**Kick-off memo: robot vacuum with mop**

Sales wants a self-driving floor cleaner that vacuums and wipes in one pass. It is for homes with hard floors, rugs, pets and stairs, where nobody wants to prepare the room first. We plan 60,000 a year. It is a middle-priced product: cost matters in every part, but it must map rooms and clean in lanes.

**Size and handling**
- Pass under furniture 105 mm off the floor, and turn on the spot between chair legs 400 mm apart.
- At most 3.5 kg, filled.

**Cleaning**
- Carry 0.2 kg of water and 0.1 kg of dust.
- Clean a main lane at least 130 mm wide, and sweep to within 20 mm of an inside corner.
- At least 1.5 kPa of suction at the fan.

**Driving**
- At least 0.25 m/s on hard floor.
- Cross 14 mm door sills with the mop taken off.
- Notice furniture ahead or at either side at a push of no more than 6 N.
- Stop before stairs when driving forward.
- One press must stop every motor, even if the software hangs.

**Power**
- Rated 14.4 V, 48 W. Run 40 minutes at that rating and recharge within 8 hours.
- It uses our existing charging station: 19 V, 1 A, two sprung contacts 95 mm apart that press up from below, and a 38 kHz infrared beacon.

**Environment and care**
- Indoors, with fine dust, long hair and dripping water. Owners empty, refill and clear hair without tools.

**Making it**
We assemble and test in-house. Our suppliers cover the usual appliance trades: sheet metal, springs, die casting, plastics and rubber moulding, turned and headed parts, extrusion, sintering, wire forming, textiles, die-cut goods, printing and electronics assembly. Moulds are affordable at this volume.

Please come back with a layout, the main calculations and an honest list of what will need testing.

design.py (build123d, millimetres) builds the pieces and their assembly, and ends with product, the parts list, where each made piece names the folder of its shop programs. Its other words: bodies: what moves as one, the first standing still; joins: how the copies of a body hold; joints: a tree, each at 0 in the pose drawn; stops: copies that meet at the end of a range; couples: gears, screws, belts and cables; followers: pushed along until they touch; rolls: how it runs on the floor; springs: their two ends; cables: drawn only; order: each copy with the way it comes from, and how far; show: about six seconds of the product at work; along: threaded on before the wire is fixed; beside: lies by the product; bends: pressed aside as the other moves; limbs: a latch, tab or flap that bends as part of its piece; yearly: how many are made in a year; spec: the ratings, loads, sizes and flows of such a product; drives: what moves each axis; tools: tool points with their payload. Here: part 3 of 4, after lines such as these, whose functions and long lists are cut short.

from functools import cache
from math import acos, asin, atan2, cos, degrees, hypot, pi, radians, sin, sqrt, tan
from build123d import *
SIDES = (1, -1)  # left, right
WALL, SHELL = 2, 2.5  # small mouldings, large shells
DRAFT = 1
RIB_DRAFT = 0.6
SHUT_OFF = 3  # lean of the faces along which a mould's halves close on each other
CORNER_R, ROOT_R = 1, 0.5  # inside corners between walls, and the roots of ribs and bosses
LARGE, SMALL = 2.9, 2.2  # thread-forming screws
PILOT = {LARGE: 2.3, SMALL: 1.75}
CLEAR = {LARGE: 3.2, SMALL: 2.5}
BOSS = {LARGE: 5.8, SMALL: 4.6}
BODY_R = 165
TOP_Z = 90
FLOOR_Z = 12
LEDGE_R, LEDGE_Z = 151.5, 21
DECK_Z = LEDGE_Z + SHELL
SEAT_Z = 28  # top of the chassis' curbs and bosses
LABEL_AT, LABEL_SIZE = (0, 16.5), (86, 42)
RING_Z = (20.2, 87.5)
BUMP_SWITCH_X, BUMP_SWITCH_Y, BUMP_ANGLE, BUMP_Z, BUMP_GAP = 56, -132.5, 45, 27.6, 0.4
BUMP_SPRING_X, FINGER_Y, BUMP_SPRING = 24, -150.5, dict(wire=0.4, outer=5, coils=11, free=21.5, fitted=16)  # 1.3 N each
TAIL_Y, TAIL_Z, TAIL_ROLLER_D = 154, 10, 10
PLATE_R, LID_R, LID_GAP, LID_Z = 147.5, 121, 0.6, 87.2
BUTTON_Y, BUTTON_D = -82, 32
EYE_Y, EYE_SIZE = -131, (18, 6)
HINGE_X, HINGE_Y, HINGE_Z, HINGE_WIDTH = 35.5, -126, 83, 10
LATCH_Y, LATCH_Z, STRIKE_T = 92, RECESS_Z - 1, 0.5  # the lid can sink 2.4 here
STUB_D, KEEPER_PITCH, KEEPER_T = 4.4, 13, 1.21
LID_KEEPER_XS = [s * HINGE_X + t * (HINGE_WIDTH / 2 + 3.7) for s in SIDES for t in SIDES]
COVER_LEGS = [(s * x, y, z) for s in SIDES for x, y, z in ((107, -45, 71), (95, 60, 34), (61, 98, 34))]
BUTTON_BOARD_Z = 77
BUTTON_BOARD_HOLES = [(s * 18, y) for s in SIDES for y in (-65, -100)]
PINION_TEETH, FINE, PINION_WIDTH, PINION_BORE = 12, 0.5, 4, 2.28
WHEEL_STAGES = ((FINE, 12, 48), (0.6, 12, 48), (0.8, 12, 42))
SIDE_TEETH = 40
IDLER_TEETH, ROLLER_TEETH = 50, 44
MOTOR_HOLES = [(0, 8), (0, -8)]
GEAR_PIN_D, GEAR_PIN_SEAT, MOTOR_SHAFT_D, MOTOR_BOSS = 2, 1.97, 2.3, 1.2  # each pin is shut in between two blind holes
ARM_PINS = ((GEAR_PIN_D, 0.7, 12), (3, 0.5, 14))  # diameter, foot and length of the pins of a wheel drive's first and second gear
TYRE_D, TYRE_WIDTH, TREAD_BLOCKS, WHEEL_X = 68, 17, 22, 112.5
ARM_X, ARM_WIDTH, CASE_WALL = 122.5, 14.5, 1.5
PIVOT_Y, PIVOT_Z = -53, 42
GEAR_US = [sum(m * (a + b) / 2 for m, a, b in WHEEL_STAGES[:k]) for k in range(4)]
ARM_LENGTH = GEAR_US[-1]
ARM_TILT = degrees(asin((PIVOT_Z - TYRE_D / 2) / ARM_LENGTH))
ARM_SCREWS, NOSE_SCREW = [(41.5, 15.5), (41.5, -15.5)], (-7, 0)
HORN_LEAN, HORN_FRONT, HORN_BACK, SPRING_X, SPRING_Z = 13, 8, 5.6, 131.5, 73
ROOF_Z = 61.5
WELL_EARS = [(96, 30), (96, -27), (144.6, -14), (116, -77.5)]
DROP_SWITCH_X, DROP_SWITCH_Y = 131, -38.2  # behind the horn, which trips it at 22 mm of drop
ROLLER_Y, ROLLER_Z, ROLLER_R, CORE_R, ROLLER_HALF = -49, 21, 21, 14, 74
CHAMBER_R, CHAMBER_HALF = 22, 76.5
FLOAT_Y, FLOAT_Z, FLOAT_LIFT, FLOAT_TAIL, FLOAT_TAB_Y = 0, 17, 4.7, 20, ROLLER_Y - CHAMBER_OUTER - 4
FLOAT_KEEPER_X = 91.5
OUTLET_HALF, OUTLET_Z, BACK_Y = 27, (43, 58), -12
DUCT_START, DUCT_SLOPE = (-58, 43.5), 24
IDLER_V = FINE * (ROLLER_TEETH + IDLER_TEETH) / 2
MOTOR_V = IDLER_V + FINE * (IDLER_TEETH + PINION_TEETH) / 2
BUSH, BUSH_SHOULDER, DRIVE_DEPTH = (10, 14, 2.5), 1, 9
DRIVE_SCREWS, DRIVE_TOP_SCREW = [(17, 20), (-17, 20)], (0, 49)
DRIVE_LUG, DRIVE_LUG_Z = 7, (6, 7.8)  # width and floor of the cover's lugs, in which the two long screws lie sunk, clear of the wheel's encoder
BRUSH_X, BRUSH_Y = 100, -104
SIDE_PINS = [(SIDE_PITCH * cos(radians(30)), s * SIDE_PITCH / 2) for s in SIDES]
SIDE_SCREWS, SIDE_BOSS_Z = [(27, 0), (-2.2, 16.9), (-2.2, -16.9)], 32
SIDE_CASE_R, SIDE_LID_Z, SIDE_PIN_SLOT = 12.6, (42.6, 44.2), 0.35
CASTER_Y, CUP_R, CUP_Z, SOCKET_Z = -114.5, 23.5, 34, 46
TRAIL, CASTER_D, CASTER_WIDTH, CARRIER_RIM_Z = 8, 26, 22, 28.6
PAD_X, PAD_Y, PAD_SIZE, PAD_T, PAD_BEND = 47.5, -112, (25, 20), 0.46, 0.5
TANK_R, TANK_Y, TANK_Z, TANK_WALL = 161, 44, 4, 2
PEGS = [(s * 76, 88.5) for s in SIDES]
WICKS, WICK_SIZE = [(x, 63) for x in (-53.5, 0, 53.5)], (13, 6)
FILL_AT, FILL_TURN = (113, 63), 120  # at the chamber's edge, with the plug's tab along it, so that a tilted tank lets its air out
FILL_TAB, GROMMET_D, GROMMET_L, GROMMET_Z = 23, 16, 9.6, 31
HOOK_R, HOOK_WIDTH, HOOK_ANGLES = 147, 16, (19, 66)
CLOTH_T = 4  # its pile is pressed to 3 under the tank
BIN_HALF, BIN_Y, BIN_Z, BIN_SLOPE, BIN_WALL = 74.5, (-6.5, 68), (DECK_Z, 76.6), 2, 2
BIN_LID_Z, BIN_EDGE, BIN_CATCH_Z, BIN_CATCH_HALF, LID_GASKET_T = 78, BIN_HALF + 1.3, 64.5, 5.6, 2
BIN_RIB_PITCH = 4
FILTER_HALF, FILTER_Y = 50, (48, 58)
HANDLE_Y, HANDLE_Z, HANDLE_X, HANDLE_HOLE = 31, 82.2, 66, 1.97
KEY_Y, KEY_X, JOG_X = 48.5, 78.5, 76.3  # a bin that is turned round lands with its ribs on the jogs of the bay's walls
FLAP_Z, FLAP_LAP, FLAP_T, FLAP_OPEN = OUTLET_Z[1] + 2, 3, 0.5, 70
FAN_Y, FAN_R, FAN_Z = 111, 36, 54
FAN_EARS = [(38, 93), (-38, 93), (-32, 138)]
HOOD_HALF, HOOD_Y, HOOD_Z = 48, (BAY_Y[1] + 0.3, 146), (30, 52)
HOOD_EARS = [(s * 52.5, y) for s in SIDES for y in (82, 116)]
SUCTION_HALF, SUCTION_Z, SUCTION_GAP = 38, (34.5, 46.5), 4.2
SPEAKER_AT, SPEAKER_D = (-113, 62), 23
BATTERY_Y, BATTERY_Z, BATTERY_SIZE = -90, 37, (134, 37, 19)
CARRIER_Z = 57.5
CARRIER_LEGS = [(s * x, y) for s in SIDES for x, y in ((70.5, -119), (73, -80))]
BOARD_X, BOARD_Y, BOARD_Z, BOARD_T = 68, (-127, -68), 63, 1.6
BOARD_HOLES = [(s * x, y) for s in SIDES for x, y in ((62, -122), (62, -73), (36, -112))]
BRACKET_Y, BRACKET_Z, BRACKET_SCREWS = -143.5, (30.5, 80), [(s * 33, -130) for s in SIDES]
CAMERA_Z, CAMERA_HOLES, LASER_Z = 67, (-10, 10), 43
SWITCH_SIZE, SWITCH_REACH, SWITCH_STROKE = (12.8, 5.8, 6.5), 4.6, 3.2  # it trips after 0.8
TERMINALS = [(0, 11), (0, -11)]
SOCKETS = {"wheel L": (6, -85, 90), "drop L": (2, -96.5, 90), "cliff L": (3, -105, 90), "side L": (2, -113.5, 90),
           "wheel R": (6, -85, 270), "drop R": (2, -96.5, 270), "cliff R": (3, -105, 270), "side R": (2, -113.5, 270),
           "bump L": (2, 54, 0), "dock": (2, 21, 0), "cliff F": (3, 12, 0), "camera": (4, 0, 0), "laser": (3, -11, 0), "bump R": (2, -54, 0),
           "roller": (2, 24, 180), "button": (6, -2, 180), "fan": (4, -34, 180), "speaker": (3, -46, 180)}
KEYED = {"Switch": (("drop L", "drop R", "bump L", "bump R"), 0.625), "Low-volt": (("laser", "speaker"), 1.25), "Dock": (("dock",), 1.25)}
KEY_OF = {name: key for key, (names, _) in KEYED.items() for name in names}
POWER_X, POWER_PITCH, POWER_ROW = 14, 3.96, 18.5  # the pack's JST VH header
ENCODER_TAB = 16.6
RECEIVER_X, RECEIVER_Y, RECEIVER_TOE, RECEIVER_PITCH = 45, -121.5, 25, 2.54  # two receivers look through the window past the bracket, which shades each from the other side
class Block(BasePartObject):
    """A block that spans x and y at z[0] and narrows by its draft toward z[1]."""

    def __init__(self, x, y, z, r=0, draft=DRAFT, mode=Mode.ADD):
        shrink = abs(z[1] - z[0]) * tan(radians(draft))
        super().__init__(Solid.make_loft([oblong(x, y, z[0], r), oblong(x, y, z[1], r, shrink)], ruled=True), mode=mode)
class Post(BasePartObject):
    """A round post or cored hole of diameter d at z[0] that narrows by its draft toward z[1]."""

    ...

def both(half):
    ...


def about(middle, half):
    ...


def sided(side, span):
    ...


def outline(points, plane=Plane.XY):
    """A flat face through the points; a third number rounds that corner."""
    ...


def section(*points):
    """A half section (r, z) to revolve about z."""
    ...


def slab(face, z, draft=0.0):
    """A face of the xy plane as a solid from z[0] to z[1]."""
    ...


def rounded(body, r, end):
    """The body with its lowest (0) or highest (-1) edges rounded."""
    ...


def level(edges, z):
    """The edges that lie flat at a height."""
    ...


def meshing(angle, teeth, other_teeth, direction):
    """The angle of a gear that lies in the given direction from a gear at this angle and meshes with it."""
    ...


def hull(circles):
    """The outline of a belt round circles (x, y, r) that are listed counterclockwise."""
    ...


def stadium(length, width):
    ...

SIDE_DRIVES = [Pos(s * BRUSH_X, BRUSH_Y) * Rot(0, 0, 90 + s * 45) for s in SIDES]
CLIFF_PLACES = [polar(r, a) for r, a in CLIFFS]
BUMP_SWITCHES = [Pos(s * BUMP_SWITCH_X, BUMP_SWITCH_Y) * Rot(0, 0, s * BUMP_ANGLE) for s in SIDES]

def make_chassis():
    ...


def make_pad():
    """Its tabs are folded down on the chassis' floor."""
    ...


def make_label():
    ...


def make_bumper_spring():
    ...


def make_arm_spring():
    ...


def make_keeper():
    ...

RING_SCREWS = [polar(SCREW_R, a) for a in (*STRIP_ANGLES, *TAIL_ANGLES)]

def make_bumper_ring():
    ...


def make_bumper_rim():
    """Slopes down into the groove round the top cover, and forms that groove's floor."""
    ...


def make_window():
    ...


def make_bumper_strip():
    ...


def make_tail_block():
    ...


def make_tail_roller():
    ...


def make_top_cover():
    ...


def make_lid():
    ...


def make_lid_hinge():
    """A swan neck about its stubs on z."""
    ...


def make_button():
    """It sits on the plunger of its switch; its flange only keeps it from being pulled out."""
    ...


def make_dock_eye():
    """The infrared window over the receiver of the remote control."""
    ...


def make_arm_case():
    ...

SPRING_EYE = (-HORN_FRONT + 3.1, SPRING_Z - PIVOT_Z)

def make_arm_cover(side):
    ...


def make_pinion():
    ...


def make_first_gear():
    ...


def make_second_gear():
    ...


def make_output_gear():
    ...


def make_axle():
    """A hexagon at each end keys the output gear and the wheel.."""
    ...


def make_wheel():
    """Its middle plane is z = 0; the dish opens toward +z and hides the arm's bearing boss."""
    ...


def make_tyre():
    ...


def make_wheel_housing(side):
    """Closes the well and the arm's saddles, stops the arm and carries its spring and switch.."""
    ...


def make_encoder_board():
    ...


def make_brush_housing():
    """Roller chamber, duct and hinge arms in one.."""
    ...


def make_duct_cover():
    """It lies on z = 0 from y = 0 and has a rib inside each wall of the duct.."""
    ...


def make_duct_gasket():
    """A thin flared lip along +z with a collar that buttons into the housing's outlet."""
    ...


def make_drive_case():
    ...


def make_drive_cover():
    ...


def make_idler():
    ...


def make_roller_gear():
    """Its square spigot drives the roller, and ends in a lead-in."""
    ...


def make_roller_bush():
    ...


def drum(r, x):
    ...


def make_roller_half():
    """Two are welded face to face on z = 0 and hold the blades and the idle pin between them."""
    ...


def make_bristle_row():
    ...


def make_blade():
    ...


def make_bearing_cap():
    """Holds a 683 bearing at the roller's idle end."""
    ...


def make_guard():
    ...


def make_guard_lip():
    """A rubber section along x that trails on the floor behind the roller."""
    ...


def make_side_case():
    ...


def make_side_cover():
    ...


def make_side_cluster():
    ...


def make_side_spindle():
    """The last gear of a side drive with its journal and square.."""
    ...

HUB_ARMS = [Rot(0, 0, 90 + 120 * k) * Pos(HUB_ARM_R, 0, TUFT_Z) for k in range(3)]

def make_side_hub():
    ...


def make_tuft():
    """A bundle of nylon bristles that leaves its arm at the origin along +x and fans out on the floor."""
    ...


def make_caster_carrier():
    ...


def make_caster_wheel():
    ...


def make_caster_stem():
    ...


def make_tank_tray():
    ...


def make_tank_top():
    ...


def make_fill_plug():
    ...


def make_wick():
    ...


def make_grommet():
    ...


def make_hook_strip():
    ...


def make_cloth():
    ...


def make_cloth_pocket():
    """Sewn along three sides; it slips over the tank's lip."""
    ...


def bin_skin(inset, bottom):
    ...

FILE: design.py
def make_bin():
    bottom, top = BIN_Z
    with BuildPart() as tub:
        add(bin_skin(0, bottom))
        Block(both(BIN_EDGE - 0.1), (BIN_Y[0] - 0.3, BIN_Y[1] + 0.3), (top - 2, top), r=6, draft=0)
        with Locations(*[(0, HANDLE_Y + k * BIN_RIB_PITCH) for k in (-1, 0, 1)]):  # the lid's catches hook under these ribs
            Block(both(BIN_EDGE - 0.1), both(0.7), (top - 2, BIN_CATCH_Z + 0.05), draft=RIB_DRAFT)
        Block(both(KEY_X), about(KEY_Y, 0.85), (top, top - 26), draft=RIB_DRAFT)
        add(bin_skin(BIN_WALL, bottom + BIN_WALL), mode=Mode.SUBTRACT)
        for s in SIDES:  # rails of the filter
            rail = Block(sided(s, (FILTER_HALF + 0.5, FILTER_HALF + 1.6)), (FILTER_Y[0] - 1, BIN_Y[1]), (top, bottom + 1), draft=-0.55, mode=Mode.PRIVATE)
            add(rail & bin_skin(0.5, bottom))
            for y in (FILTER_Y[0] - 1.05, FILTER_Y[1] + 1.05):
                Block(sided(s, (FILTER_HALF - 3, FILTER_HALF + 1.6)), about(y, 0.55), (top, bottom + 1), draft=-0.55)
        behind = tub.edges().filter_by_position(Axis.Y, FILTER_Y[1] + 1.7, BIN_Y[1])  # the corners that hold the filter's square frame stay square
        fillet(behind.filter_by(lambda edge: edge.length > 40 and abs(abs(edge.center().X) - FILTER_HALF - 1) < 1), ROOT_R)
        add(Plane.XZ * Block(both(OUTLET_HALF), OUTLET_Z, (-BIN_Y[0] + 1, -BIN_Y[0] - 5), r=3, draft=0, mode=Mode.PRIVATE), mode=Mode.SUBTRACT)
        add(Plane.XZ * Block(both(SUCTION_HALF), SUCTION_Z, (-BIN_Y[1] - 1, -BIN_Y[1] + 5), r=3, draft=0, mode=Mode.PRIVATE), mode=Mode.SUBTRACT)
    return tub.part


def make_bin_flap():
    """Hangs inside the inlet, bonded above y = 0. The air stream lifts it, and it falls shut when the blower stops."""
    with BuildPart() as flap:
        Block(both(OUTLET_HALF + FLAP_LAP), (OUTLET_Z[0] - FLAP_LAP - FLAP_Z, 6), (-FLAP_T, 0), r=2, draft=0)
    return flap.part


def catch_window(side):
    """The opening in the bin's lid through which a barb is formed."""
    z = (BIN_CATCH_Z, BIN_LID_Z + 3)
    window = Block(sided(side, (BIN_EDGE - 1.1, BIN_EDGE + 2)), about(HANDLE_Y, BIN_CATCH_HALF), z, draft=-SHUT_OFF, mode=Mode.PRIVATE)
    return window & Block(sided(side, (0, BIN_EDGE)), both(100), z, draft=-RIB_DRAFT, mode=Mode.PRIVATE)


def make_bin_lid():
    seat, edge = BIN_LID_Z, BIN_EDGE
    root = BIN_CATCH_HALF + (seat + 0.5 - BIN_CATCH_Z) * tan(radians(SHUT_OFF)) - 0.1  # the catches taper like their windows
    with BuildPart() as lid:
        Block(both(edge + 3), (BIN_Y[0] - 2.1, BIN_Y[1] + 2.1), (seat, seat + 1.8), r=4, draft=0)
        for y in ((BIN_Y[0] - 2, BIN_Y[0] - 0.5), (BIN_Y[1] + 0.5, BIN_Y[1] + 2)):  # skirts that place and stiffen it
            Block(both(edge - 2), y, (seat, seat - 8), draft=RIB_DRAFT)
        fillet(level(lid.edges(), seat).filter_by(Axis.X).filter_by_position(Axis.Y, BIN_Y[0] - 1, BIN_Y[1] + 1), ROOT_R)
        for s in SIDES:
            tab = BIN_CATCH_Z - 8  # below the barb the catch stands off the wall for a thumb
            catch = outline([(s * (edge + x), z) for x, z in ((0, seat + 0.5), (0, BIN_CATCH_Z), (-1, BIN_CATCH_Z), (-1, BIN_CATCH_Z - 0.6), (0, BIN_CATCH_Z - 3.6),
                                                             (1, tab), (2, tab), (2.3, seat + 0.5))])
            add(Plane.XZ * slab(catch, about(-HANDLE_Y, root)) & Block(both(100), about(HANDLE_Y, root), (seat + 0.5, tab - 1), draft=SHUT_OFF, mode=Mode.PRIVATE))
            Block(sided(s, (edge + 0.3, edge + 2.9)), about(HANDLE_Y, 2 * BIN_CATCH_HALF), (seat + 1, seat + 2.8), draft=0)
            add(catch_window(s), mode=Mode.SUBTRACT)
            lug = Plane.YZ * slab(hull([(HANDLE_Y, HANDLE_Z, 2.5), (HANDLE_Y, seat - 1, 4.5)]), sided(s, (HANDLE_X - 3.5, HANDLE_X - 0.2)))
            add(lug & Block(sided(s, (HANDLE_X - 3.5, HANDLE_X - 0.2)), both(100), (seat + 1, 90), mode=Mode.PRIVATE))
            with Locations(Plane.YZ * Pos(HANDLE_Y, HANDLE_Z)):
                Post(HANDLE_HOLE, sided(s, (HANDLE_X - 4, HANDLE_X)), mode=Mode.SUBTRACT)
    return lid.part


def make_lid_gasket():
    """Seals the bin's rim and the top of the filter."""
    with BuildPart() as gasket:
        Block(both(BIN_HALF - 0.1), BIN_Y, (0, LID_GASKET_T), r=5.9, draft=0)
        Block(both(BIN_HALF - 6), (BIN_Y[0] + 6, FILTER_Y[0] - 3), (0, LID_GASKET_T), r=3, draft=0, mode=Mode.SUBTRACT)
    return gasket.part


def make_bin_handle():
    """A bail about the x axis that lies toward +y."""
    half, reach = 2.4, 32
    with BuildPart() as handle:
        Block(both(HANDLE_X + 3.6), (-10, reach), both(half), r=9, draft=0)
        Block(both(HANDLE_X), (-20, reach - 4), both(half), r=5.4, draft=0, mode=Mode.SUBTRACT)
        add(Plane.YZ * slab(hull([(0, 0, half), (60, 0, half)]), both(80)), mode=Mode.INTERSECT)
        Block(both(14), (reach - 1, reach + 4), (half - 2.8, half - 1), r=2, draft=0)
        add(drum(1.1, both(80)), mode=Mode.SUBTRACT)
    return handle.part


def hood_plan(inset):
    x, (front, back) = HOOD_HALF - inset, HOOD_Y
    return outline([(x, front + inset, 3 - inset), (x, back - inset, 24 - inset), (-x, back - inset, 24 - inset), (-x, front + inset, 3 - inset)])


def hood_room():
    return rounded(slab(hood_plan(1.8), (HOOD_Z[0], HOOD_Z[1] - 1.8), RIB_DRAFT), 0.9, -1)


def suction_seat(z):
    """The y of the hood's face for its gasket, which leans like the bin's rear wall."""
    return BIN_Y[1] - (BIN_Z[1] - z) * tan(radians(BIN_SLOPE)) + SUCTION_GAP


def make_fan_hood():
    foot, top = HOOD_Z
    with BuildPart() as hood:
        add(rounded(slab(hood_plan(0), HOOD_Z, RIB_DRAFT), 2.7, -1))
        seat = Plane.YZ * slab(outline([(suction_seat(foot), foot), (HOOD_Y[0] + 1, foot), (HOOD_Y[0] + 3.5, top), (suction_seat(top), top)]), both(HOOD_HALF))
        add(seat & Block(both(SUCTION_HALF + 6.5), both(100), HOOD_Z, draft=RIB_DRAFT, mode=Mode.PRIVATE))
        for x, y in HOOD_EARS:
            Block(about(x * 0.96, 5.6), about(y, 3.6), (foot, foot + WALL), r=3, draft=0)
        add(hood_room(), mode=Mode.SUBTRACT)
        with Locations(*HOOD_EARS):
            Post(CLEAR[LARGE], (foot, foot + WALL), mode=Mode.SUBTRACT)
        with Locations(*FAN_EARS):
            Post(BOSS[LARGE], (top - 7.4, top - 1), -RIB_DRAFT)
            Post(BOSS[LARGE], (top - 1, FAN_Z), RIB_DRAFT)
            Post(PILOT[LARGE], (FAN_Z, top - 6.2), mode=Mode.SUBTRACT)
        with Locations((0, FAN_Y)):
            Post(32, (foot, top), mode=Mode.SUBTRACT)
        add(Plane.XZ * Block(both(SUCTION_HALF), SUCTION_Z, (-HOOD_Y[0] + 2, -HOOD_Y[0] - 4), r=3, draft=0, mode=Mode.PRIVATE), mode=Mode.SUBTRACT)
    return hood.part


def make_suction_gasket():
    height = SUCTION_Z[1] - SUCTION_Z[0]
    with BuildPart() as gasket:
        with BuildSketch():
            RectangleRounded(2 * SUCTION_HALF + 12, height + 9, 4)
            RectangleRounded(2 * SUCTION_HALF, height - 3, 3, mode=Mode.SUBTRACT)
        extrude(amount=6)
    return gasket.part


def make_fan_gasket():
    with BuildPart() as gasket:
        with BuildSketch():
            Circle(28)
            Circle(16, mode=Mode.SUBTRACT)
        extrude(amount=3)
    return gasket.part


# ---------------------------------------------------------------- battery, boards and sensors

def make_carrier():
    """Holds the battery down and carries the main board."""
    top, (length, width, _) = CARRIER_Z + WALL, BATTERY_SIZE
    with BuildPart() as carrier:
        Block(both(BOARD_X + 1), (BOARD_Y[0] + 1, BOARD_Y[1] - 0.5), (CARRIER_Z, top), r=3, draft=0)
        for s in SIDES:
            for t in SIDES:
                Block(sided(s, (30, 56)), about(BATTERY_Y + t * (width / 2 + 0.95), 0.6), (BATTERY_Z + 8, CARRIER_Z + 0.5), draft=-RIB_DRAFT)
            Block(about(s * (length / 2 + 0.95), 0.6), (BATTERY_Y - 16, BATTERY_Y + 2), (BATTERY_Z + 8, CARRIER_Z + 0.5), draft=-RIB_DRAFT)
        with Locations(*CARRIER_LEGS):
            Post(9.2, (SEAT_Z, CARRIER_Z), -RIB_DRAFT)
            Post(9.8, (CARRIER_Z, top))
            Post(6.2, (SEAT_Z + WALL, top), -RIB_DRAFT, mode=Mode.SUBTRACT)
            Post(CLEAR[LARGE], (SEAT_Z, top), mode=Mode.SUBTRACT)
        with Locations(*BOARD_HOLES):
            Post(BOSS[SMALL], (BOARD_Z, top - 0.5), -RIB_DRAFT)
            Post(PILOT[SMALL], (BOARD_Z, CARRIER_Z), mode=Mode.SUBTRACT)
    return carrier.part


def make_battery_pad():
    with BuildPart() as pad:
        Block(both(45), both(14), (0, 2), r=2, draft=0)
    return pad.part


def make_sensor_bracket():
    foot, top = BRACKET_Z
    with BuildPart() as bracket:
        add(Plane.YZ * slab(outline([(BRACKET_Y, foot), (BRACKET_Y, top), (BRACKET_Y + 2, top), (BRACKET_Y + 2.5, foot)]), both(40)) & Block(both(30), (-160, -100), BRACKET_Z, draft=RIB_DRAFT, mode=Mode.PRIVATE))
        for s in SIDES:
            add(slab(outline([(s * x, y) for x, y in ((20.5, BRACKET_Y + 0.5), (37, BRACKET_Y + 0.5), (37, -125), (26.5, -125), (20.5, -133))]), (foot, foot + WALL)))  # also a lid over a bumper spring
            gusset = Plane.YZ * slab(outline([(BRACKET_Y + 1, foot + 1), (BRACKET_Y + 1, 62), (-127, foot + 1)]), about(s * 27.8, 2))
            add(gusset & Block(about(s * 27.8, 1), (-160, -100), (foot, 70), draft=RIB_DRAFT, mode=Mode.PRIVATE))
            fillet(bracket.edges(Select.NEW), ROOT_R)
        with Locations(*BRACKET_SCREWS):
            Post(CLEAR[LARGE], (foot, foot + WALL), mode=Mode.SUBTRACT)
        with Locations(Plane.XZ.offset(-BRACKET_Y)):
            with Locations((0, LASER_Z)):
                Post(11.6, (-0.5, 5), DRAFT)
                Post(8.06, (-3, 5), mode=Mode.SUBTRACT)
            with Locations(*[(x, CAMERA_Z) for x in CAMERA_HOLES]):
                Post(2.3, (-3, 1), mode=Mode.SUBTRACT)
            Block(both(5), about(CAMERA_Z, 2.8), (-3, 1), r=1, draft=0, mode=Mode.SUBTRACT)
            Block((9, 15), (34, 44), (-3, 1), r=2, draft=0, mode=Mode.SUBTRACT)
    return bracket.part


def make_main_board():
    with BuildPart() as board:
        Block(both(BOARD_X), BOARD_Y, (0, BOARD_T), r=3, draft=0)
        with Locations(*BOARD_HOLES):
            Post(2.7, (0, BOARD_T), mode=Mode.SUBTRACT)
        with Locations(*[(POWER_X + k * POWER_PITCH, BOARD_Y[1] - 1 - POWER_ROW) for k in (-1, 0, 1)]):
            Post(1.7, (0, BOARD_T), mode=Mode.SUBTRACT)
    return board.part


BUTTON_BOARD = (both(22.5), (EYE_Y - 6, -61))


def make_button_board():
    with BuildPart() as board:
        Block(*BUTTON_BOARD, (0, BOARD_T), r=2, draft=0)
        with Locations(*BUTTON_BOARD_HOLES):
            Post(2.7, (0, BOARD_T), mode=Mode.SUBTRACT)
    return board.part


# ---------------------------------------------------------------- bought parts

def make_screw(d, length, head, height, point):
    """A pan head with a cross recess."""
    with BuildPart() as screw:
        revolve(section((0, height), (head / 2, height, height * 0.55), (head / 2, 0), (d / 2, 0), (d / 2, point - length), (max(d / 2 - point / 2, 0.1), -length), (0, -length)), Axis.Z)
        with PolarLocations(0, 2, angular_range=180):
            Block(both(head * 0.27), both(d * 0.11), (height, height * 0.5), draft=8, mode=Mode.SUBTRACT)
    return screw.part


def make_tapping(d, length):
    return make_screw(d, length, 1.9 * d, 0.83 * d, 0.8 * d)


def make_ring(bore, outside, width):
    with BuildPart() as ring:
        Post(outside, (0, width))
        Post(bore, (0, width), mode=Mode.SUBTRACT)
    return ring.part


def make_dowel(d, length):
    with BuildPart() as pin:
        Post(d, (0, length))
        chamfer(pin.edges().filter_by(GeomType.CIRCLE), 0.2)
    return pin.part


def make_clip():
    with BuildPart() as clip:  # DIN 6799 for a groove of 3.2
        add(make_ring(3.2, 7, 0.6))
        Block((0, 4), both(1.3), (0, 0.6), draft=0, mode=Mode.SUBTRACT)
    return clip.part


def make_motor(d, length):
    """A can motor with its face on z = 0, two M2 holes and two terminals."""
    with BuildPart() as can:
        Post(d, (0, -length))
        fillet(can.edges().group_by(Axis.Z)[-1], 1)
        Post(8, (-length - MOTOR_BOSS, 1.4))
        with Locations(*[(x, y * d / 28) for x, y in TERMINALS]):
            Post(1.2, (-length, -length - 2.5))
        Post(MOTOR_SHAFT_D + 0.06, (2, -length - MOTOR_BOSS), mode=Mode.SUBTRACT)
        with Locations(*MOTOR_HOLES):
            Post(2, (0, -3.5), mode=Mode.SUBTRACT)
    return can.part


def make_shaft(tail, nose):
    with BuildPart() as shaft:
        Post(MOTOR_SHAFT_D, (-tail, nose))
    return shaft.part


def make_switch():
    """A subminiature long-stroke switch, placed like its seat."""
    width, height, length = SWITCH_SIZE
    with BuildPart() as switch:
        Block(both(width / 2), (0, length), (0, height), draft=0)
        with Locations((-4, 0), (4, 0)):
            Block(both(0.5), (length, length + 3), about(height / 2, 0.3), draft=0)
        with Locations(Plane.XZ * Pos(0, height / 2)):
            Post(2.3, (0, -1.4 - SWITCH_STROKE), mode=Mode.SUBTRACT)
    return switch.part


def make_cliff_sensor():
    with BuildPart() as sensor:
        add(slab(stadium(22, 7), (18.5, 27)))
        add(slab(stadium(19.8, 5.4), (16.6, 18.5)))
        Block(both(0.8), both(2.6), (16, 16.6), draft=0)
    return sensor.part


def make_battery():
    length, width, height = BATTERY_SIZE
    with BuildPart() as pack:  # four 18650 cells and the strip of their protection board, in a sleeve
        with BuildSketch(Plane.YZ):
            with Locations(*[(y, height / 2) for y in both((width - height) / 2)]):
                Circle(height / 2)
            with Locations((0, height / 2 + 3.5)):
                Rectangle(width - height, height - 8)
        extrude(amount=length / 2, both=True)
    return pack.part


def make_blower():
    """Scroll, stator and driver of a brushless blower with its inlet face on z = 0."""
    with BuildPart() as blower:
        Post(2 * FAN_R, (0, 18))
        Block((8, FAN_R), (0, 35), (0, 18), draft=0)
        for x, y in FAN_EARS:
            add(slab(hull([(x, y - FAN_Y, 3.8), (x * 0.7, (y - FAN_Y) * 0.7, 6)]), (0, WALL)))
        Post(38, (18, 22))
        Block(both(13), both(11), (22, 23.6), r=2, draft=0)
        with Locations((-1.5, 1)):
            Post(2 * FAN_R - 6.6, (1.5, 16.5), mode=Mode.SUBTRACT)
        Block((9.5, FAN_R - 1.5), (0, 36), (1.5, 16.5), draft=0, mode=Mode.SUBTRACT)
        Post(30, (0, 2), mode=Mode.SUBTRACT)
        Post(22, (16.5, 12.2))
        Post(3.06, (12, 21), mode=Mode.SUBTRACT)
        with Locations(*[(x, y - FAN_Y) for x, y in FAN_EARS]):
            Post(CLEAR[LARGE], (0, WALL), mode=Mode.SUBTRACT)
    return blower.part


def make_impeller():
    with BuildPart() as impeller:
        Post(58, (10.8, 12))
        Post(12, (10.8, 5), 30)
        Post(3, (12, 20.8))
        with PolarLocations(20.5, 9):
            with Locations(Rot(0, 0, 50)):
                Block((-7, 10.5), both(0.5), (2.5, 11), draft=0)
    return impeller.part


def make_camera():
    """A camera module with its processor; z is its line of sight."""
    with BuildPart() as camera:
        Block(both(14), both(10), (0, 4), r=1.5, draft=0)
        Post(13, (4, 10.5))
        Post(9, (10.5, 9.8), 30, mode=Mode.SUBTRACT)
        Block(both(4.5), both(2.3), (0, -4), draft=0)
        with Locations(*[(x, 0) for x in CAMERA_HOLES]):
            Post(2, (0, 3.5), mode=Mode.SUBTRACT)
    return camera.part


def make_speaker():
    with BuildPart() as speaker:
        revolve(section((0, 0), (SPEAKER_D / 2, 0), (SPEAKER_D / 2, 5.5), (SPEAKER_D / 2 - 1.5, 5.5), (4, 3.5), (0, 4.5)), Axis.Z)
    return speaker.part


def make_latch():
    """The case of a magnetic push-push latch, with a sprung wing on each side for a 12 x 8 hole in a panel of 1.5."""
    with BuildPart() as latch:
        Block(both(5.95), both(3.95), (-6, 0), draft=0)
        for s in SIDES:
            Block(sided(s, (4.4, 7)), both(2.2), (-5.2, -1), draft=0, mode=Mode.SUBTRACT)
            add(Plane.XZ * slab(outline([(s * x, z) for x, z in ((5.35, -5.3), (5.95, -5.3), (6.45, -1.55), (5.85, -1.55))]), both(2)))
        Block(both(7.5), both(5.5), (0, 0.5), draft=0)
        Post(6.1, (0.5, -5), mode=Mode.SUBTRACT)
    return latch.part


def make_tact_switch():
    with BuildPart() as switch:
        Block(both(3), both(3), (0, 3.6), draft=0)
        Post(3.6, (3.6, 1.7), mode=Mode.SUBTRACT)
    return switch.part


def make_filter():
    height = BIN_Z[1] - BIN_Z[0] - BIN_WALL
    with BuildPart() as cartridge:
        Block(both(FILTER_HALF), FILTER_Y, (0, height), draft=0)
        Block(both(FILTER_HALF - 4), FILTER_Y, (3, height - 3), draft=0, mode=Mode.SUBTRACT)
        folds = [(4 * k - FILTER_HALF + 2, FILTER_Y[k % 2] + (-1.4 if k % 2 else 0.6)) for k in range(25)]
        add(slab(outline(folds + [(x, y + 0.8) for x, y in folds[::-1]]), (2, height - 2)))
    return cartridge.part

def make_socket(ways):
    """A JST PH side-entry header with its mouth on y = 0, facing -y."""
    with BuildPart() as socket:
        Block(both(ways + 0.95), (0, 7.6), (0, 4.8), draft=0)
        Block(both(ways + 0.35), (0, 4.6), (0.6, 4.2), draft=0, mode=Mode.SUBTRACT)
        Block(both(0.6), (0, 4.6), (4, 4.8), draft=0, mode=Mode.SUBTRACT)
    return socket.part


def make_encoder_socket():
    """A JST PH surface-mount side-entry header, placed like the others: no tails pass through to the motor."""
    with BuildPart() as socket:
        Block(both(7.95), (0, 6), (0, 5.5), draft=0)
        Block(both(6.35), (0, 4.6), (0.6, 4.2), draft=0, mode=Mode.SUBTRACT)
        Block(both(0.6), (0, 4.6), (4, 5.5), draft=0, mode=Mode.SUBTRACT)
    return socket.part


def make_receiver():
    """A side-looking infrared receiver on its three leads, with its lens toward -y."""
    with BuildPart() as receiver:
        Block(both(2.5), (-1.6, 1.2), (1.5, 8.5), draft=0)
        with Locations(Plane.XZ * Pos(0, 6)):
            Post(4, (1.6, 3.4), 25)
        with Locations(*[(k * RECEIVER_PITCH, 0) for k in (-1, 0, 1)]):
            Block(both(0.25), both(0.2), (0, 2), draft=0)
    return receiver.part


def make_plug(ways):
    with BuildPart() as plug:
        Block(both(ways + 0.36), (0, 4.6), (0.6, 4.2), draft=0)
        Block(both(ways + 0.9), (-2, 0), (0.3, 4.5), draft=0)
        Block(both(0.5), (-1, 4), (4, 4.7), draft=0)
    return plug.part


def make_small_socket(ways):
    """A JST GH surface-mount side-entry header, placed like the others."""
    half = (ways + 1) * 1.25 / 2
    with BuildPart() as socket:
        Block(both(half + 1), (0, 4.05), (0, 4.25), draft=0)
        Block(both(half - 0.01), (0, 3.1), (0.5, 3), draft=0, mode=Mode.SUBTRACT)
        Block(both(0.9), (0, 3.1), (2.8, 4.25), draft=0, mode=Mode.SUBTRACT)
    return socket.part


def make_small_plug(ways):
    with BuildPart() as plug:
        Block(both((ways + 1) * 1.25 / 2), (-2, 3.1), (0.5, 3), draft=0)
        Block(both(0.8), (-1.5, 2.6), (2.8, 4.2), draft=0)
    return plug.part


def make_dock_socket():
    """A JST EH two-way side-entry header, placed like the others."""
    with BuildPart() as socket:
        Block(both(3.75), (0, 8.2), (0, 4.2), draft=0)
        Block(both(2.75), (0, 4.6), (0.6, 3.6), draft=0, mode=Mode.SUBTRACT)
        Block(both(0.6), (0, 4.6), (3.4, 4.2), draft=0, mode=Mode.SUBTRACT)
    return socket.part


def make_dock_plug():
    with BuildPart() as plug:
        Block(both(2.76), (0, 4.6), (0.6, 3.6), draft=0)
        Block(both(3.5), (-2, 0), (0.3, 4.1), draft=0)
        Block(both(0.5), (-1, 4), (3.4, 4.1), draft=0)
    return plug.part


def power_pins(half):
    return [Block(about(k * POWER_PITCH, half), (3.6, POWER_ROW), about(2.4, half), draft=0, mode=Mode.PRIVATE) for k in (-1, 0, 1)]


def make_power_socket():
    """A JST VH side-entry header, placed like the small ones."""
    with BuildPart() as socket:
        Block(both(5.9), (11.3, 14.5), (0, 8.5), draft=0)
        add(power_pins(0.57))
        for k in (-1, 0, 1):
            Block(about(k * POWER_PITCH, 0.57), about(POWER_ROW, 0.57), (-BOARD_T - 1, 2.97), draft=0)
    return socket.part


def make_power_plug():
    with BuildPart() as plug:
        Block(both(5.9), (-2, 11.3), (0.3, 6.8), draft=0)
        Block(both(2.5), (1, 11.3), (6.8, 8.5), draft=0)
        add(power_pins(0.55), mode=Mode.SUBTRACT)
    return plug.part


# ---------------------------------------------------------------- where the pieces lie

FLIP = Rot(180, 0, 0)
TILT = radians(ARM_TILT)
ARMS = [Location(Plane((s * ARM_X, PIVOT_Y, PIVOT_Z), (0, cos(TILT), -sin(TILT)), (s, 0, 0))) for s in SIDES]
FIRST_ANGLE = meshing(0, *WHEEL_STAGES[0][1:], 0)
SECOND_ANGLE = meshing(FIRST_ANGLE, *WHEEL_STAGES[1][1:], 0)
AXLES = [arm * Pos(ARM_LENGTH, 0) * Rot(0, 0, meshing(SECOND_ANGLE, *WHEEL_STAGES[2][1:], 0)) for arm in ARMS]
WHEEL_MOTOR, ROLLER_MOTOR, SIDE_MOTOR = (28, 25), (28, 38), (24, 19)
ENCODER_W = -WHEEL_MOTOR[1] - MOTOR_BOSS
MAGNET_W = ENCODER_W - 5.7
ROLLER = Pos(0, ROLLER_Y, ROLLER_Z)
DRIVE = Location(Plane((CHAMBER_HALF, ROLLER_Y, ROLLER_Z), (0, 1, 0), (1, 0, 0)))
DRIVE_MOTOR = DRIVE * Pos(0, MOTOR_V) * Rot(0, 0, 90)
IDLE_END = Location(Plane((-CHAMBER_HALF - 0.3, ROLLER_Y, ROLLER_Z), (0, -1, 0), (-1, 0, 0)))
IDLER_ANGLE = meshing(0, ROLLER_TEETH, IDLER_TEETH, 90)
SIDE_ANGLES = [meshing(meshing(45, SIDE_TEETH, PINION_TEETH, -30), SIDE_TEETH, PINION_TEETH, 90), meshing(45, SIDE_TEETH, PINION_TEETH, -30)]
BRUSHES = [Pos(s * BRUSH_X, BRUSH_Y) for s in SIDES]
KEEPERS = [*[Pos(s * FLOAT_KEEPER_X, FLOAT_Y, FLOAT_Z) for s in SIDES], *[Pos(x, HINGE_Y, HINGE_Z) * FLIP for x in LID_KEEPER_XS]]
SWITCHES = [*[place * Pos(0, 0, BUMP_Z - SWITCH_SIZE[1] / 2) for place in BUMP_SWITCHES], *[Pos(s * DROP_SWITCH_X, DROP_SWITCH_Y, ROOF_Z) for s in SIDES]]
CAMERA = Location(Plane.XZ.offset(-BRACKET_Y)) * Pos(0, CAMERA_Z)
CLOTH = Pos(0, -BODY_R - 20 - TANK_R)
ALONG_X, ALONG_Y = Rot(0, 90, 0), Rot(-90, 0, 0)


def socket_place(name):
    _, u, edge = SOCKETS[name]
    x, y = {0: (u, BOARD_Y[0] + 1), 90: (BOARD_X - 1, u), 180: (u, BOARD_Y[1] - 1), 270: (1 - BOARD_X, u)}[edge]
    return Pos(x, y, BOARD_Z + BOARD_T) * Rot(0, 0, edge)


BUTTON_SOCKET = Pos(0, BUTTON_BOARD[1][1] - 1, BUTTON_BOARD_Z + BOARD_T) * Rot(0, 0, 180)
POWER_SOCKET = Pos(POWER_X, BOARD_Y[1] - 1, BOARD_Z + BOARD_T) * Rot(0, 0, 180)
ENCODERS = [arm * Pos(0, 0, ENCODER_W) * Rot(0, 180, 0) for arm in ARMS]
ENCODER_SOCKET = Pos(ENCODER_TAB - 1, 0, 1) * Rot(0, 0, 90)
MAIN_SOCKETS = {n: [socket_place(name) for name in SOCKETS if SOCKETS[name][0] == n and name not in KEY_OF] for n in (2, 3, 4, 6)}
KEYED_SOCKETS = {key: [socket_place(name) for name in names] for key, (names, _) in KEYED.items()}
SOCKET_PLACES = MAIN_SOCKETS | {6: [*MAIN_SOCKETS[6], BUTTON_SOCKET]}
ENCODER_SOCKETS = [place * ENCODER_SOCKET for place in ENCODERS]
RECEIVERS = [Pos(s * RECEIVER_X, RECEIVER_Y, BOARD_Z + BOARD_T) * Rot(0, 0, s * RECEIVER_TOE) for s in SIDES]
FLAP = Pos(0, BIN_Y[0] + BIN_WALL + (BIN_Z[1] - FLAP_Z) * tan(radians(BIN_SLOPE)), FLAP_Z) * Rot(90 + BIN_SLOPE, 0, 0)

if __name__ == "__main__":
    small = {length: make_tapping(SMALL, length) for length in (6.5, 8, 13)}
    large = {length: make_tapping(LARGE, length) for length in (8, 9.5, 19)}
    m2, m2_long, m3 = make_screw(2, 4, 4, 1.6, 0.25), make_screw(2, 5, 4, 1.6, 0.25), make_screw(3, 6, 5.6, 2.4, 0.35)
    pad, keeper, grommet, cliff, switch, plunger = make_pad(), make_keeper(), make_grommet(), make_cliff_sensor(), make_switch(), make_dowel(2.2, SWITCH_REACH + 1.4)
    hinge, pinion, arm_case, first, second, output = make_lid_hinge(), make_pinion(), make_arm_case(), make_first_gear(), make_second_gear(), make_output_gear()
    axle, wheel, tyre, encoder, wheel_motor, side_motor = make_axle(), make_wheel(), make_tyre(), make_encoder_board(), make_motor(*WHEEL_MOTOR), make_motor(*SIDE_MOTOR)
    half, row, blade, hub, tuft, wick, hooks = make_roller_half(), make_bristle_row(), make_blade(), make_side_hub(), make_tuft(), make_wick(), make_hook_strip()
    side_case, side_cover, cluster, spindle = make_side_case(), make_side_cover(), make_side_cluster(), make_side_spindle()
    assembly = Compound(children=[
        Location() * make_chassis(),  # Chassis-1
        *[Pos(s * PAD_X, PAD_Y, FLOOR_Z - 1 - PAD_T) * pad for s in SIDES],  # Charging pad
        Pos(*LABEL_AT, FLOOR_Z) * make_label(),  # Rating plate-1
        *[Pos(*p, GROMMET_Z - GROMMET_L) * grommet for p in PEGS],  # Grommet
        *[place * cliff for place in CLIFF_PLACES],  # Cliff sensor
        *[place * switch for place in SWITCHES],  # Microswitch
        *[place * Pos(0, -SWITCH_REACH, SWITCH_SIZE[1] / 2) * ALONG_Y * plunger for place in SWITCHES],  # Switch plunger
        Pos(*SPEAKER_AT, DECK_Z) * make_speaker(),  # Speaker-1
        *[place * Pos(0, 0, STUB_D / 2 + 0.2) * keeper for place in KEEPERS],  # Keeper
        *[place * Pos(0, y, STUB_D / 2 + 0.2 + KEEPER_T) * small[6.5] for place in KEEPERS for y in both(KEEPER_PITCH / 2)],  # Keeper screw

        Location() * make_bumper_ring(),  # Bumper ring-1
        Location() * make_bumper_rim(),  # Bumper rim-1
        Location() * make_window(),  # Window-1
        Location() * make_bumper_strip(),  # Bumper strip-1
        Location() * make_tail_block(),  # Tail block-1
        *[place * Pos(0, 0, RING_Z[0] - 1.4) * FLIP * small[6.5] for place in RING_SCREWS],  # Ring screw
        Pos(0, TAIL_Y, TAIL_Z) * ALONG_X * make_tail_roller(),  # Tail roller-1
        Pos(-16, TAIL_Y, TAIL_Z) * ALONG_X * make_dowel(2, 32),  # Tail pin-1
        *[Pos(s * BUMP_SPRING_X, FINGER_Y, BUMP_Z) * ALONG_Y * make_bumper_spring() for s in SIDES],  # Bumper spring

        Location() * make_top_cover(),  # Top cover-1
        *[Pos(x, y, z + WALL) * large[9.5] for x, y, z in COVER_LEGS],  # Cover screw
        Location() * make_lid(),  # Lid-1
        *[Pos(s * HINGE_X, HINGE_Y, HINGE_Z) * Location(Plane.YZ) * hinge for s in SIDES],  # Lid hinge
        Pos(0, LATCH_Y, LATCH_Z) * make_latch(),  # Push latch-1
        Pos(0, LATCH_Y, LID_Z - STRIKE_T - 5) * make_dowel(6, 5),  # Latch plunger-1
        Pos(0, LATCH_Y, LID_Z - STRIKE_T) * make_dowel(10, STRIKE_T),  # Strike plate-1
        Pos(0, BUTTON_Y) * make_button(),  # Button-1
        Pos(0, EYE_Y, TOP_Z - SHELL) * make_dock_eye(),  # Dock eye-1
        Pos(0, 0, BUTTON_BOARD_Z) * make_button_board(),  # Button board-1
        Pos(0, BUTTON_Y, BUTTON_BOARD_Z + BOARD_T) * make_tact_switch(),  # Start switch-1
        Pos(0, BUTTON_Y, BUTTON_BOARD_Z + BOARD_T + 2) * make_dowel(3.5, 5),  # Start plunger-1
        *[Pos(*p, BUTTON_BOARD_Z) * FLIP * small[8] for p in BUTTON_BOARD_HOLES],  # Button board screw

        *[arm * arm_case for arm in ARMS],  # Arm case
        ARMS[0] * make_arm_cover(1),  # Left arm cover-1
        ARMS[1] * make_arm_cover(-1),  # Right arm cover-1
        *[arm * Pos(*p) * FLIP * small[13] for arm in ARMS for p in ARM_SCREWS],  # Arm screw
        *[arm * Pos(*NOSE_SCREW, ARM_WIDTH / 2 + 2) * small[6.5] for arm in ARMS],  # Nose screw
        *[arm * wheel_motor for arm in ARMS],  # Wheel motor
        *[arm * make_shaft(-MAGNET_W, 5.9) for arm in ARMS],  # Wheel motor shaft
        *[place * encoder for place in ENCODERS],  # Encoder board
        *[arm * Pos(0, 0, MAGNET_W) * make_ring(PINION_BORE, 14, 2.5) for arm in ARMS],  # Encoder magnet
        *[arm * Pos(0, 0, 1.9) * pinion for arm in ARMS],  # Pinion
        *[arm * Pos(*p, CASE_WALL) * m2 for arm in ARMS for p in MOTOR_HOLES],  # Motor screw
        *[arm * Pos(GEAR_US[1], 0, ARM_PINS[0][1]) * make_dowel(*ARM_PINS[0][::2]) for arm in ARMS],  # Arm pin
        *[arm * Pos(GEAR_US[2], 0, ARM_PINS[1][1]) * make_dowel(*ARM_PINS[1][::2]) for arm in ARMS],  # Second gear pin
        *[arm * Pos(GEAR_US[1], 0, 2.1) * Rot(0, 0, FIRST_ANGLE) * first for arm in ARMS],  # First gear
        *[arm * Pos(GEAR_US[2], 0, 4.9) * Rot(0, 0, SECOND_ANGLE) * second for arm in ARMS],  # Second gear
        *[place * output for place in AXLES],  # Output gear
        *[place * axle for place in AXLES],  # Axle
        *[place * Pos(0, 0, w) * make_ring(6, 8.2, 5) for place in AXLES for w in (-10.5, -0.7)],  # Axle bearing inner
        *[place * Pos(0, 0, w) * make_ring(8.3, 13, 5) for place in AXLES for w in (-10.5, -0.7)],  # Axle bearing outer
        *[place * Pos(0, 0, WHEEL_X - ARM_X) * wheel for place in AXLES],  # Wheel
        *[place * Pos(0, 0, WHEEL_X - ARM_X) * tyre for place in AXLES],  # Tyre
        *[place * Pos(0, 0, -16) * make_ring(3.2, 7, 0.5) for place in AXLES],  # Wheel washer
        *[place * Pos(0, 0, -16) * FLIP * m3 for place in AXLES],  # Wheel screw
        Location() * make_wheel_housing(1),  # Left wheel housing-1
        Location() * make_wheel_housing(-1),  # Right wheel housing-1
        *[Pos(s * x, y, SEAT_Z + WALL) * large[9.5] for s in SIDES for x, y in WELL_EARS],  # Housing screw
        *[Pos(s * SPRING_X, PIVOT_Y + SPRING_EYE[0] - 1.2, SPRING_Z) * ALONG_Y * make_arm_spring() for s in SIDES],  # Arm spring

        Location() * make_brush_housing(),  # Brush housing-1
        Pos(0, *DUCT_START) * Rot(DUCT_SLOPE, 0, 0) * make_duct_cover(),  # Duct cover-1
        Pos(0, BACK_Y - 0.25, sum(OUTLET_Z) / 2) * ALONG_Y * make_duct_gasket(),  # Duct gasket-1
        DRIVE * make_drive_case(),  # Drive case-1
        DRIVE * make_drive_cover(),  # Drive cover-1
        *[DRIVE * Pos(*p, DRIVE_LUG_Z[1]) * small[13] for p in DRIVE_SCREWS],  # Drive screw
        DRIVE * Pos(*DRIVE_TOP_SCREW, 10.8) * small[8],  # Drive cover screw-1
        DRIVE_MOTOR * make_motor(*ROLLER_MOTOR),  # Roller motor-1
        DRIVE_MOTOR * make_shaft(ROLLER_MOTOR[1], 7.9),  # Roller motor shaft-1
        DRIVE * Pos(0, MOTOR_V, 3.9) * Rot(0, 0, meshing(IDLER_ANGLE, IDLER_TEETH, PINION_TEETH, 90)) * pinion,  # Pinion-3
        *[DRIVE_MOTOR * Pos(*p, WALL) * m2 for p in MOTOR_HOLES],  # Motor screw
        DRIVE * Pos(0, IDLER_V, 0.9) * make_dowel(GEAR_PIN_D, 10),  # Idler pin-1
        DRIVE * Pos(0, IDLER_V, 3.9) * Rot(0, 0, IDLER_ANGLE) * make_idler(),  # Idler-1
        DRIVE * make_roller_gear(),  # Roller gear-1
        DRIVE * Pos(0, 0, BUSH_SHOULDER) * make_roller_bush(),  # Roller bush-1
        *[place * make_ring(3, 4.3, 3) for place in (DRIVE * Pos(0, 0, 8.6), IDLE_END * Pos(0, 0, 2))],  # Roller bearing inner
        *[place * make_ring(4.4, 7, 3) for place in (DRIVE * Pos(0, 0, 8.6), IDLE_END * Pos(0, 0, 2))],  # Roller bearing outer
        *[ROLLER * turn * half for turn in (FLIP, Rot())],  # Roller half
        *[ROLLER * turn * row for turn in (FLIP, Rot())],  # Bristle row
        *[ROLLER * turn * Pos(0, 0, -0.5) * blade for turn in (FLIP, Rot())],  # Blade
        IDLE_END * Pos(0, 0, -15) * make_dowel(3, 20),  # Roller pin-1
        IDLE_END * make_bearing_cap(),  # Bearing cap-1
        Location() * make_guard(),  # Guard-1
        Location() * make_guard_lip(),  # Guard lip-1

        *[place * side_case for place in SIDE_DRIVES],  # Side case
        *[place * side_cover for place in SIDE_DRIVES],  # Side cover
        *[place * Pos(*p, SIDE_LID_Z[1]) * large[19] for place in SIDE_DRIVES for p in SIDE_SCREWS],  # Side drive screw
        *[place * Pos(0, 0, SIDE_LID_Z[1]) * FLIP * side_motor for place in SIDE_DRIVES],  # Side motor
        *[place * Pos(0, 0, SIDE_LID_Z[1]) * FLIP * make_shaft(SIDE_MOTOR[1], 6.8) for place in SIDE_DRIVES],  # Side motor shaft
        *[place * Pos(0, 0, 37.4) * Rot(0, 0, meshing(SIDE_ANGLES[0], SIDE_TEETH, PINION_TEETH, 210)) * pinion for place in SIDE_DRIVES],  # Pinion
        *[place * Pos(*p, SIDE_LID_Z[0]) * FLIP * m2 for place in SIDE_DRIVES for p in MOTOR_HOLES],  # Motor screw
        *[place * Pos(*p, 27.2) * make_dowel(GEAR_PIN_D, 16) for place in SIDE_DRIVES for p in SIDE_PINS],  # Side pin
        *[place * Pos(*p, z) * Rot(0, 0, a) * FLIP * cluster for place in SIDE_DRIVES for p, z, a in zip(SIDE_PINS, (40.5, 36.9), SIDE_ANGLES)],  # Side gear
        *[place * spindle for place in BRUSHES],  # Side spindle
        *[place * hub for place in BRUSHES],  # Brush hub
        *[place * arm * tuft for place in BRUSHES for arm in HUB_ARMS],  # Tuft

        Pos(0, CASTER_Y) * make_caster_carrier(),  # Caster carrier-1
        Pos(0, CASTER_Y) * make_caster_stem(),  # Caster stem-1
        Pos(0, CASTER_Y, SOCKET_Z + 0.15) * make_clip(),  # Caster clip-1
        Pos(0, CASTER_Y - TRAIL, CASTER_D / 2) * ALONG_X * make_caster_wheel(),  # Caster wheel-1
        Pos(-15, CASTER_Y - TRAIL, CASTER_D / 2) * ALONG_X * make_dowel(3, 30),  # Caster pin-1

        Location() * make_tank_tray(),  # Tank tray-1
        Location() * make_tank_top(),  # Tank top-1
        Pos(*FILL_AT, LEDGE_Z - 2.6) * Rot(0, 0, FILL_TURN) * make_fill_plug(),  # Fill plug-1
        *[Pos(*p, TANK_Z - 1) * wick for p in WICKS],  # Wick
        *[Rot(0, 0, s * sum(HOOK_ANGLES) / 2) * Pos(0, 0, TANK_Z - 1) * hooks for s in SIDES],  # Hook strip
        CLOTH * make_cloth(),  # Cloth-1
        CLOTH * Pos(0, 0, CLOTH_T) * make_cloth_pocket(),  # Cloth pocket-1

        Location() * make_bin(),  # Bin-1
        FLAP * make_bin_flap(),  # Bin flap-1
        Location() * make_bin_lid(),  # Bin lid-1
        Pos(0, 0, BIN_LID_Z - LID_GASKET_T) * make_lid_gasket(),  # Lid gasket-1
        Pos(0, HANDLE_Y, HANDLE_Z) * make_bin_handle(),  # Bin handle-1
        *[Pos(s * HANDLE_X - 4, HANDLE_Y, HANDLE_Z) * ALONG_X * make_dowel(2, 8) for s in SIDES],  # Handle pin
        Pos(0, 0, BIN_Z[0] + BIN_WALL) * make_filter(),  # Filter-1
        Location() * make_fan_hood(),  # Fan hood-1
        *[Pos(*p, HOOD_Z[0] + WALL) * large[8] for p in HOOD_EARS],  # Hood screw
        Pos(0, suction_seat(sum(SUCTION_Z) / 2), sum(SUCTION_Z) / 2) * Rot(90 - BIN_SLOPE, 0, 0) * make_suction_gasket(),  # Suction gasket-1
        Pos(0, FAN_Y, HOOD_Z[1]) * make_fan_gasket(),  # Fan gasket-1
        Pos(0, FAN_Y, FAN_Z) * make_blower(),  # Blower-1
        Pos(0, FAN_Y, FAN_Z) * make_impeller(),  # Impeller-1
        *[Pos(*p, FAN_Z + WALL) * large[9.5] for p in FAN_EARS],  # Blower screw

        Pos(0, BATTERY_Y, BATTERY_Z) * make_battery(),  # Battery-1
        Pos(0, BATTERY_Y, CARRIER_Z - 2) * make_battery_pad(),  # Battery pad-1
        Location() * make_carrier(),  # Board carrier-1
        *[Pos(*p, SEAT_Z + WALL) * large[9.5] for p in CARRIER_LEGS],  # Carrier screw
        Pos(0, 0, BOARD_Z) * make_main_board(),  # Main board-1
        *[Pos(*p, BOARD_Z + BOARD_T) * small[6.5] for p in BOARD_HOLES],  # Board screw
        *[place * make_socket(2) for place in SOCKET_PLACES[2]],  # Socket 2 way
        *[place * make_socket(3) for place in SOCKET_PLACES[3]],  # Socket 3 way
        *[place * make_socket(4) for place in SOCKET_PLACES[4]],  # Socket 4 way
        *[place * make_socket(6) for place in SOCKET_PLACES[6]],  # Socket 6 way
        *[place * make_encoder_socket() for place in ENCODER_SOCKETS],  # Encoder socket
        *[place * make_small_socket(2) for place in KEYED_SOCKETS["Switch"]],  # Switch socket
        *[place * make_small_plug(2) for place in KEYED_SOCKETS["Switch"]],  # Switch plug
        *[place * make_small_socket(3) for place in KEYED_SOCKETS["Low-volt"]],  # Low-volt socket
        *[place * make_small_plug(3) for place in KEYED_SOCKETS["Low-volt"]],  # Low-volt plug
        *[place * make_dock_socket() for place in KEYED_SOCKETS["Dock"]],  # Dock socket
        *[place * make_dock_plug() for place in KEYED_SOCKETS["Dock"]],  # Dock plug
        *[place * make_plug(2) for place in SOCKET_PLACES[2]],  # Plug 2 way
        *[place * make_plug(3) for place in SOCKET_PLACES[3]],  # Plug 3 way
        *[place * make_plug(4) for place in SOCKET_PLACES[4]],  # Plug 4 way
        *[place * make_plug(6) for place in (*SOCKET_PLACES[6], *ENCODER_SOCKETS)],  # Plug 6 way
        *[place * make_receiver() for place in RECEIVERS],  # Beacon receiver
        POWER_SOCKET * make_power_socket(),  # Power socket-1
        POWER_SOCKET * make_power_plug(),  # Power plug-1
        Location() * make_sensor_bracket(),  # Sensor bracket-1
        *[Pos(*p, BRACKET_Z[0] + WALL) * large[9.5] for p in BRACKET_SCREWS],  # Bracket screw
        CAMERA * make_camera(),  # Camera-1
        *[CAMERA * Pos(x, 0, -2.15) * FLIP * m2_long for x in CAMERA_HOLES],  # Camera screw
        Pos(0, BRACKET_Y - 7, LASER_Z) * ALONG_Y * make_dowel(8, 18),  # Line laser-1
    ])


# ---------------------------------------------------------------- product

def copies(name, *numbers):
    return [f"{name}-{n}" for n in numbers]


def first_of(name, count):
    return copies(name, *range(1, count + 1))


def pair(name, k):
    """The two copies on the left (1) or right (2) side."""
    return copies(name, 2 * k - 1, 2 * k)


def made(table):
    return {name: {"folder": name.lower().replace(" ", "_"), "material": material, "finish": finish} for material, finish, names in table for name in names}


def motor(name, rating, grams, shaft_grams):
    tapped = [{"male": False, "d": 2, "pitch": 0.4, "from": [*p, 0], "to": [*p, -3.5]} for p in MOTOR_HOLES]
    return {name: {"bought": rating, "finish": "zinc steel", "grams": grams, "threads": tapped}, f"{name} shaft": {"bought": rating, "finish": "steel", "grams": shaft_grams}}


def unit(fixed, moving, name, finishes, grams):
    return {piece: {"bought": name, "finish": finish, "grams": g} for piece, finish, g in zip((fixed, moving), finishes, grams)}


WHITE, BLACK, BLUE = "#f4f4f6 plastic", "#1c1c1e plastic", "#1f86e0 plastic"
POM = "acetal (POM)"
# The machine screws have a thread-locking patch; the thread-forming ones lock themselves in the plastic.
SCREWS = {"TAPPING 2.2x6.5": ["Keeper screw", "Ring screw", "Nose screw", "Board screw"], "TAPPING 2.2x8": ["Button board screw", "Drive cover screw"],
          "TAPPING 2.2x13": ["Arm screw", "Drive screw"], "TAPPING 2.9x8": ["Hood screw"], "TAPPING 2.9x19": ["Side drive screw"],
          "TAPPING 2.9x9.5": ["Cover screw", "Housing screw", "Blower screw", "Carrier screw", "Bracket screw"],
          "ISO7045 M2x4": ["Motor screw"], "ISO7045 M2x5": ["Camera screw"], "ISO7045 M3x6": ["Wheel screw"], "ISO7089 M3": ["Wheel washer"], "DIN6799 3.2": ["Caster clip"],
          "ISO2338 2x10": ["Idler pin"], "ISO2338 2x12": ["Arm pin"], "ISO2338 2x16": ["Side pin"], "ISO2338 2x32": ["Tail pin"],
          "ISO2338 3x14": ["Second gear pin"], "ISO2338 3x20": ["Roller pin"], "ISO2338 3x30": ["Caster pin"],
          "BEARING 686": ["Axle bearing inner", "Axle bearing outer"], "BEARING 683": ["Roller bearing inner", "Roller bearing outer"]}
pieces = {
    **made([
        ("ABS", WHITE, ["Chassis", "Bumper ring", "Bumper strip", "Tail block", "Top cover", "Lid", "Arm case", "Left arm cover", "Right arm cover", "Left wheel housing",
                        "Right wheel housing", "Brush housing", "Duct cover", "Guard", "Fan hood", "Board carrier"]),
        ("ABS", "#e2e2e6 plastic", ["Bumper rim"]),
        ("ABS", BLACK, ["Wheel", "Drive case", "Drive cover", "Side cover"]),
        ("ABS", BLUE, ["Roller half"]),
        ("ABS", "grey plastic", ["Bin lid", "Bin handle"]),
        ("PC", "#17130f plastic", ["Window", "Dock eye"]),
        ("PC", "#c9c9cc plastic", ["Button"]),
        ("PC", "clear", ["Bin"]),
        ("PC", WHITE, ["Lid hinge"]),
        ("ABS", "#4f96e4 plastic", ["Tank tray", "Tank top"]),
        (POM, "white plastic", ["First gear", "Output gear", "Roller gear", "Side gear", "Caster carrier", "Bearing cap"]),
        ("PA6", "#e8e2cf plastic", ["Second gear", "Idler", "Side spindle"]),
        (POM, BLACK, ["Caster wheel", "Side case"]),
        ("TPU", "black rubber", ["Brush hub"]),  # its arms bend over sills and cords
        ("PA6", BLACK, ["Tail roller"]),
        ("PA6-GF30", BLACK, ["Sensor bracket"]),
        ("TPE", "black rubber", ["Tyre"]),
        ("silicone", "black rubber", ["Duct gasket"]),
        ("rubber EPDM", "black rubber", ["Guard lip", "Grommet", "Bin flap"]),
        ("silicone", "#2f9bf0 rubber", ["Blade", "Fill plug"]),
        ("foam", "dark grey foam", ["Suction gasket", "Fan gasket", "Lid gasket", "Battery pad"]),
        ("felt", "#c4c6ee felt", ["Wick"]),
        ("fabric", "#b9c6ee fabric", ["Hook strip"]),
        ("fabric", "#8db0f2 fabric", ["Cloth", "Cloth pocket"]),
        ("PET", "#343436 plastic", ["Rating plate"]),
        ("brass C260", "nickel", ["Charging pad"]),
        ("brass C360", "brass", ["Pinion"]),
        ("galvanised steel DX51D", "zinc steel", ["Keeper"]),
        ("cold-heading steel C10C", "zinc steel", ["Axle", "Caster stem"]),
        ("sintered bronze", "bronze", ["Roller bush"]),
        ("spring steel", "steel", ["Arm spring", "Bumper spring"]),
        ("FR4", "green", ["Main board", "Button board", "Encoder board"])]),
    **{name: {"bought": size} for size, names in SCREWS.items() for name in names},
    **motor("Wheel motor", "brushed DC motor 28 x 25, 14.4 V 6 W", 52, 1.2),
    **motor("Roller motor", "brushed DC motor 28 x 38, 14.4 V 10 W", 80, 1.5),
    **motor("Side motor", "brushed DC motor 24 x 19, 14.4 V 1.5 W", 27, 0.8),
    **unit("Blower", "Impeller", "brushless fan motor in its scroll, 14.4 V 20 W, 2 kPa, with driver and tacho", (BLACK, "grey plastic"), (110, 30)),
    **unit("Microswitch", "Switch plunger", "subminiature microswitch 30 V 0.1 A, 3.2 mm stroke", (BLACK, "red plastic"), (0.6, 0.05)),
    **unit("Start switch", "Start plunger", "tactile switch 6 x 6 x 7", (BLACK, BLACK), (0.25, 0.05)),
    **unit("Push latch", "Latch plunger", "magnetic push-push door latch 12 x 8, 10 N, 1.5 mm release stroke", (BLACK, "steel"), (0.6, 0.9)),
    "Strike plate": {"bought": "self-adhesive steel strike plate 10 x 0.5", "material": "steel", "finish": "zinc steel", "grams": 0.3},
    "Battery": {"bought": "lithium-ion battery pack, four 18650 cells, 14.4 V 2600 mAh, with protection board and thermistor", "finish": "#2766c8 plastic", "grams": 205},
    "Camera": {"bought": "infrared ranging camera module with processor 5 V 1.5 W", "finish": BLACK, "grams": 9,
               "threads": [{"male": False, "d": 2, "pitch": 0.4, "from": [x, 0, 0], "to": [x, 0, 3.5]} for x in CAMERA_HOLES]},
    "Line laser": {"bought": "infrared line laser module 8 x 18, class 1, 5 V 0.2 W", "finish": "brass", "grams": 4},
    "Cliff sensor": {"bought": "infrared cliff sensor module 3.3 V", "finish": "#2a2a2c plastic", "grams": 2},
    "Encoder magnet": {"bought": "8-pole encoder magnet disc 14 x 2.5", "finish": "dark grey plastic", "grams": 1.4},
    "Speaker": {"bought": "speaker 23 mm, 8 ohm 0.5 W", "finish": BLACK, "grams": 5},
    "Filter": {"bought": "pleated air filter cartridge with mesh, 100 x 51 x 10", "finish": "white paper", "grams": 20},
    "Bristle row": {"bought": "tufted nylon bristle strip", "material": "PA6", "finish": BLACK, "grams": 2.5, "flexible": True},
    "Tuft": {"bought": "nylon bristle tuft", "material": "PA6", "finish": "#dcdcdc plastic", "grams": 0.2, "flexible": True},
    "Handle pin": {"bought": "half-length grooved pin ISO 8745 2 x 8", "material": "steel", "finish": "steel", "grams": 0.2},
    "Beacon receiver": {"bought": "infrared receiver TSOP38238, 38 kHz, 3.3 V", "finish": BLACK, "grams": 0.3},
    "Encoder socket": {"bought": "JST PH 6-way surface-mount header", "finish": "#f0ead8 plastic", "grams": 0.7},
    "Switch socket": {"bought": "JST GH 2-way surface-mount header", "finish": "#f0ead8 plastic", "grams": 0.1},
    "Switch plug": {"bought": "JST GH 2-way plug", "finish": "#f0ead8 plastic", "grams": 0.1},
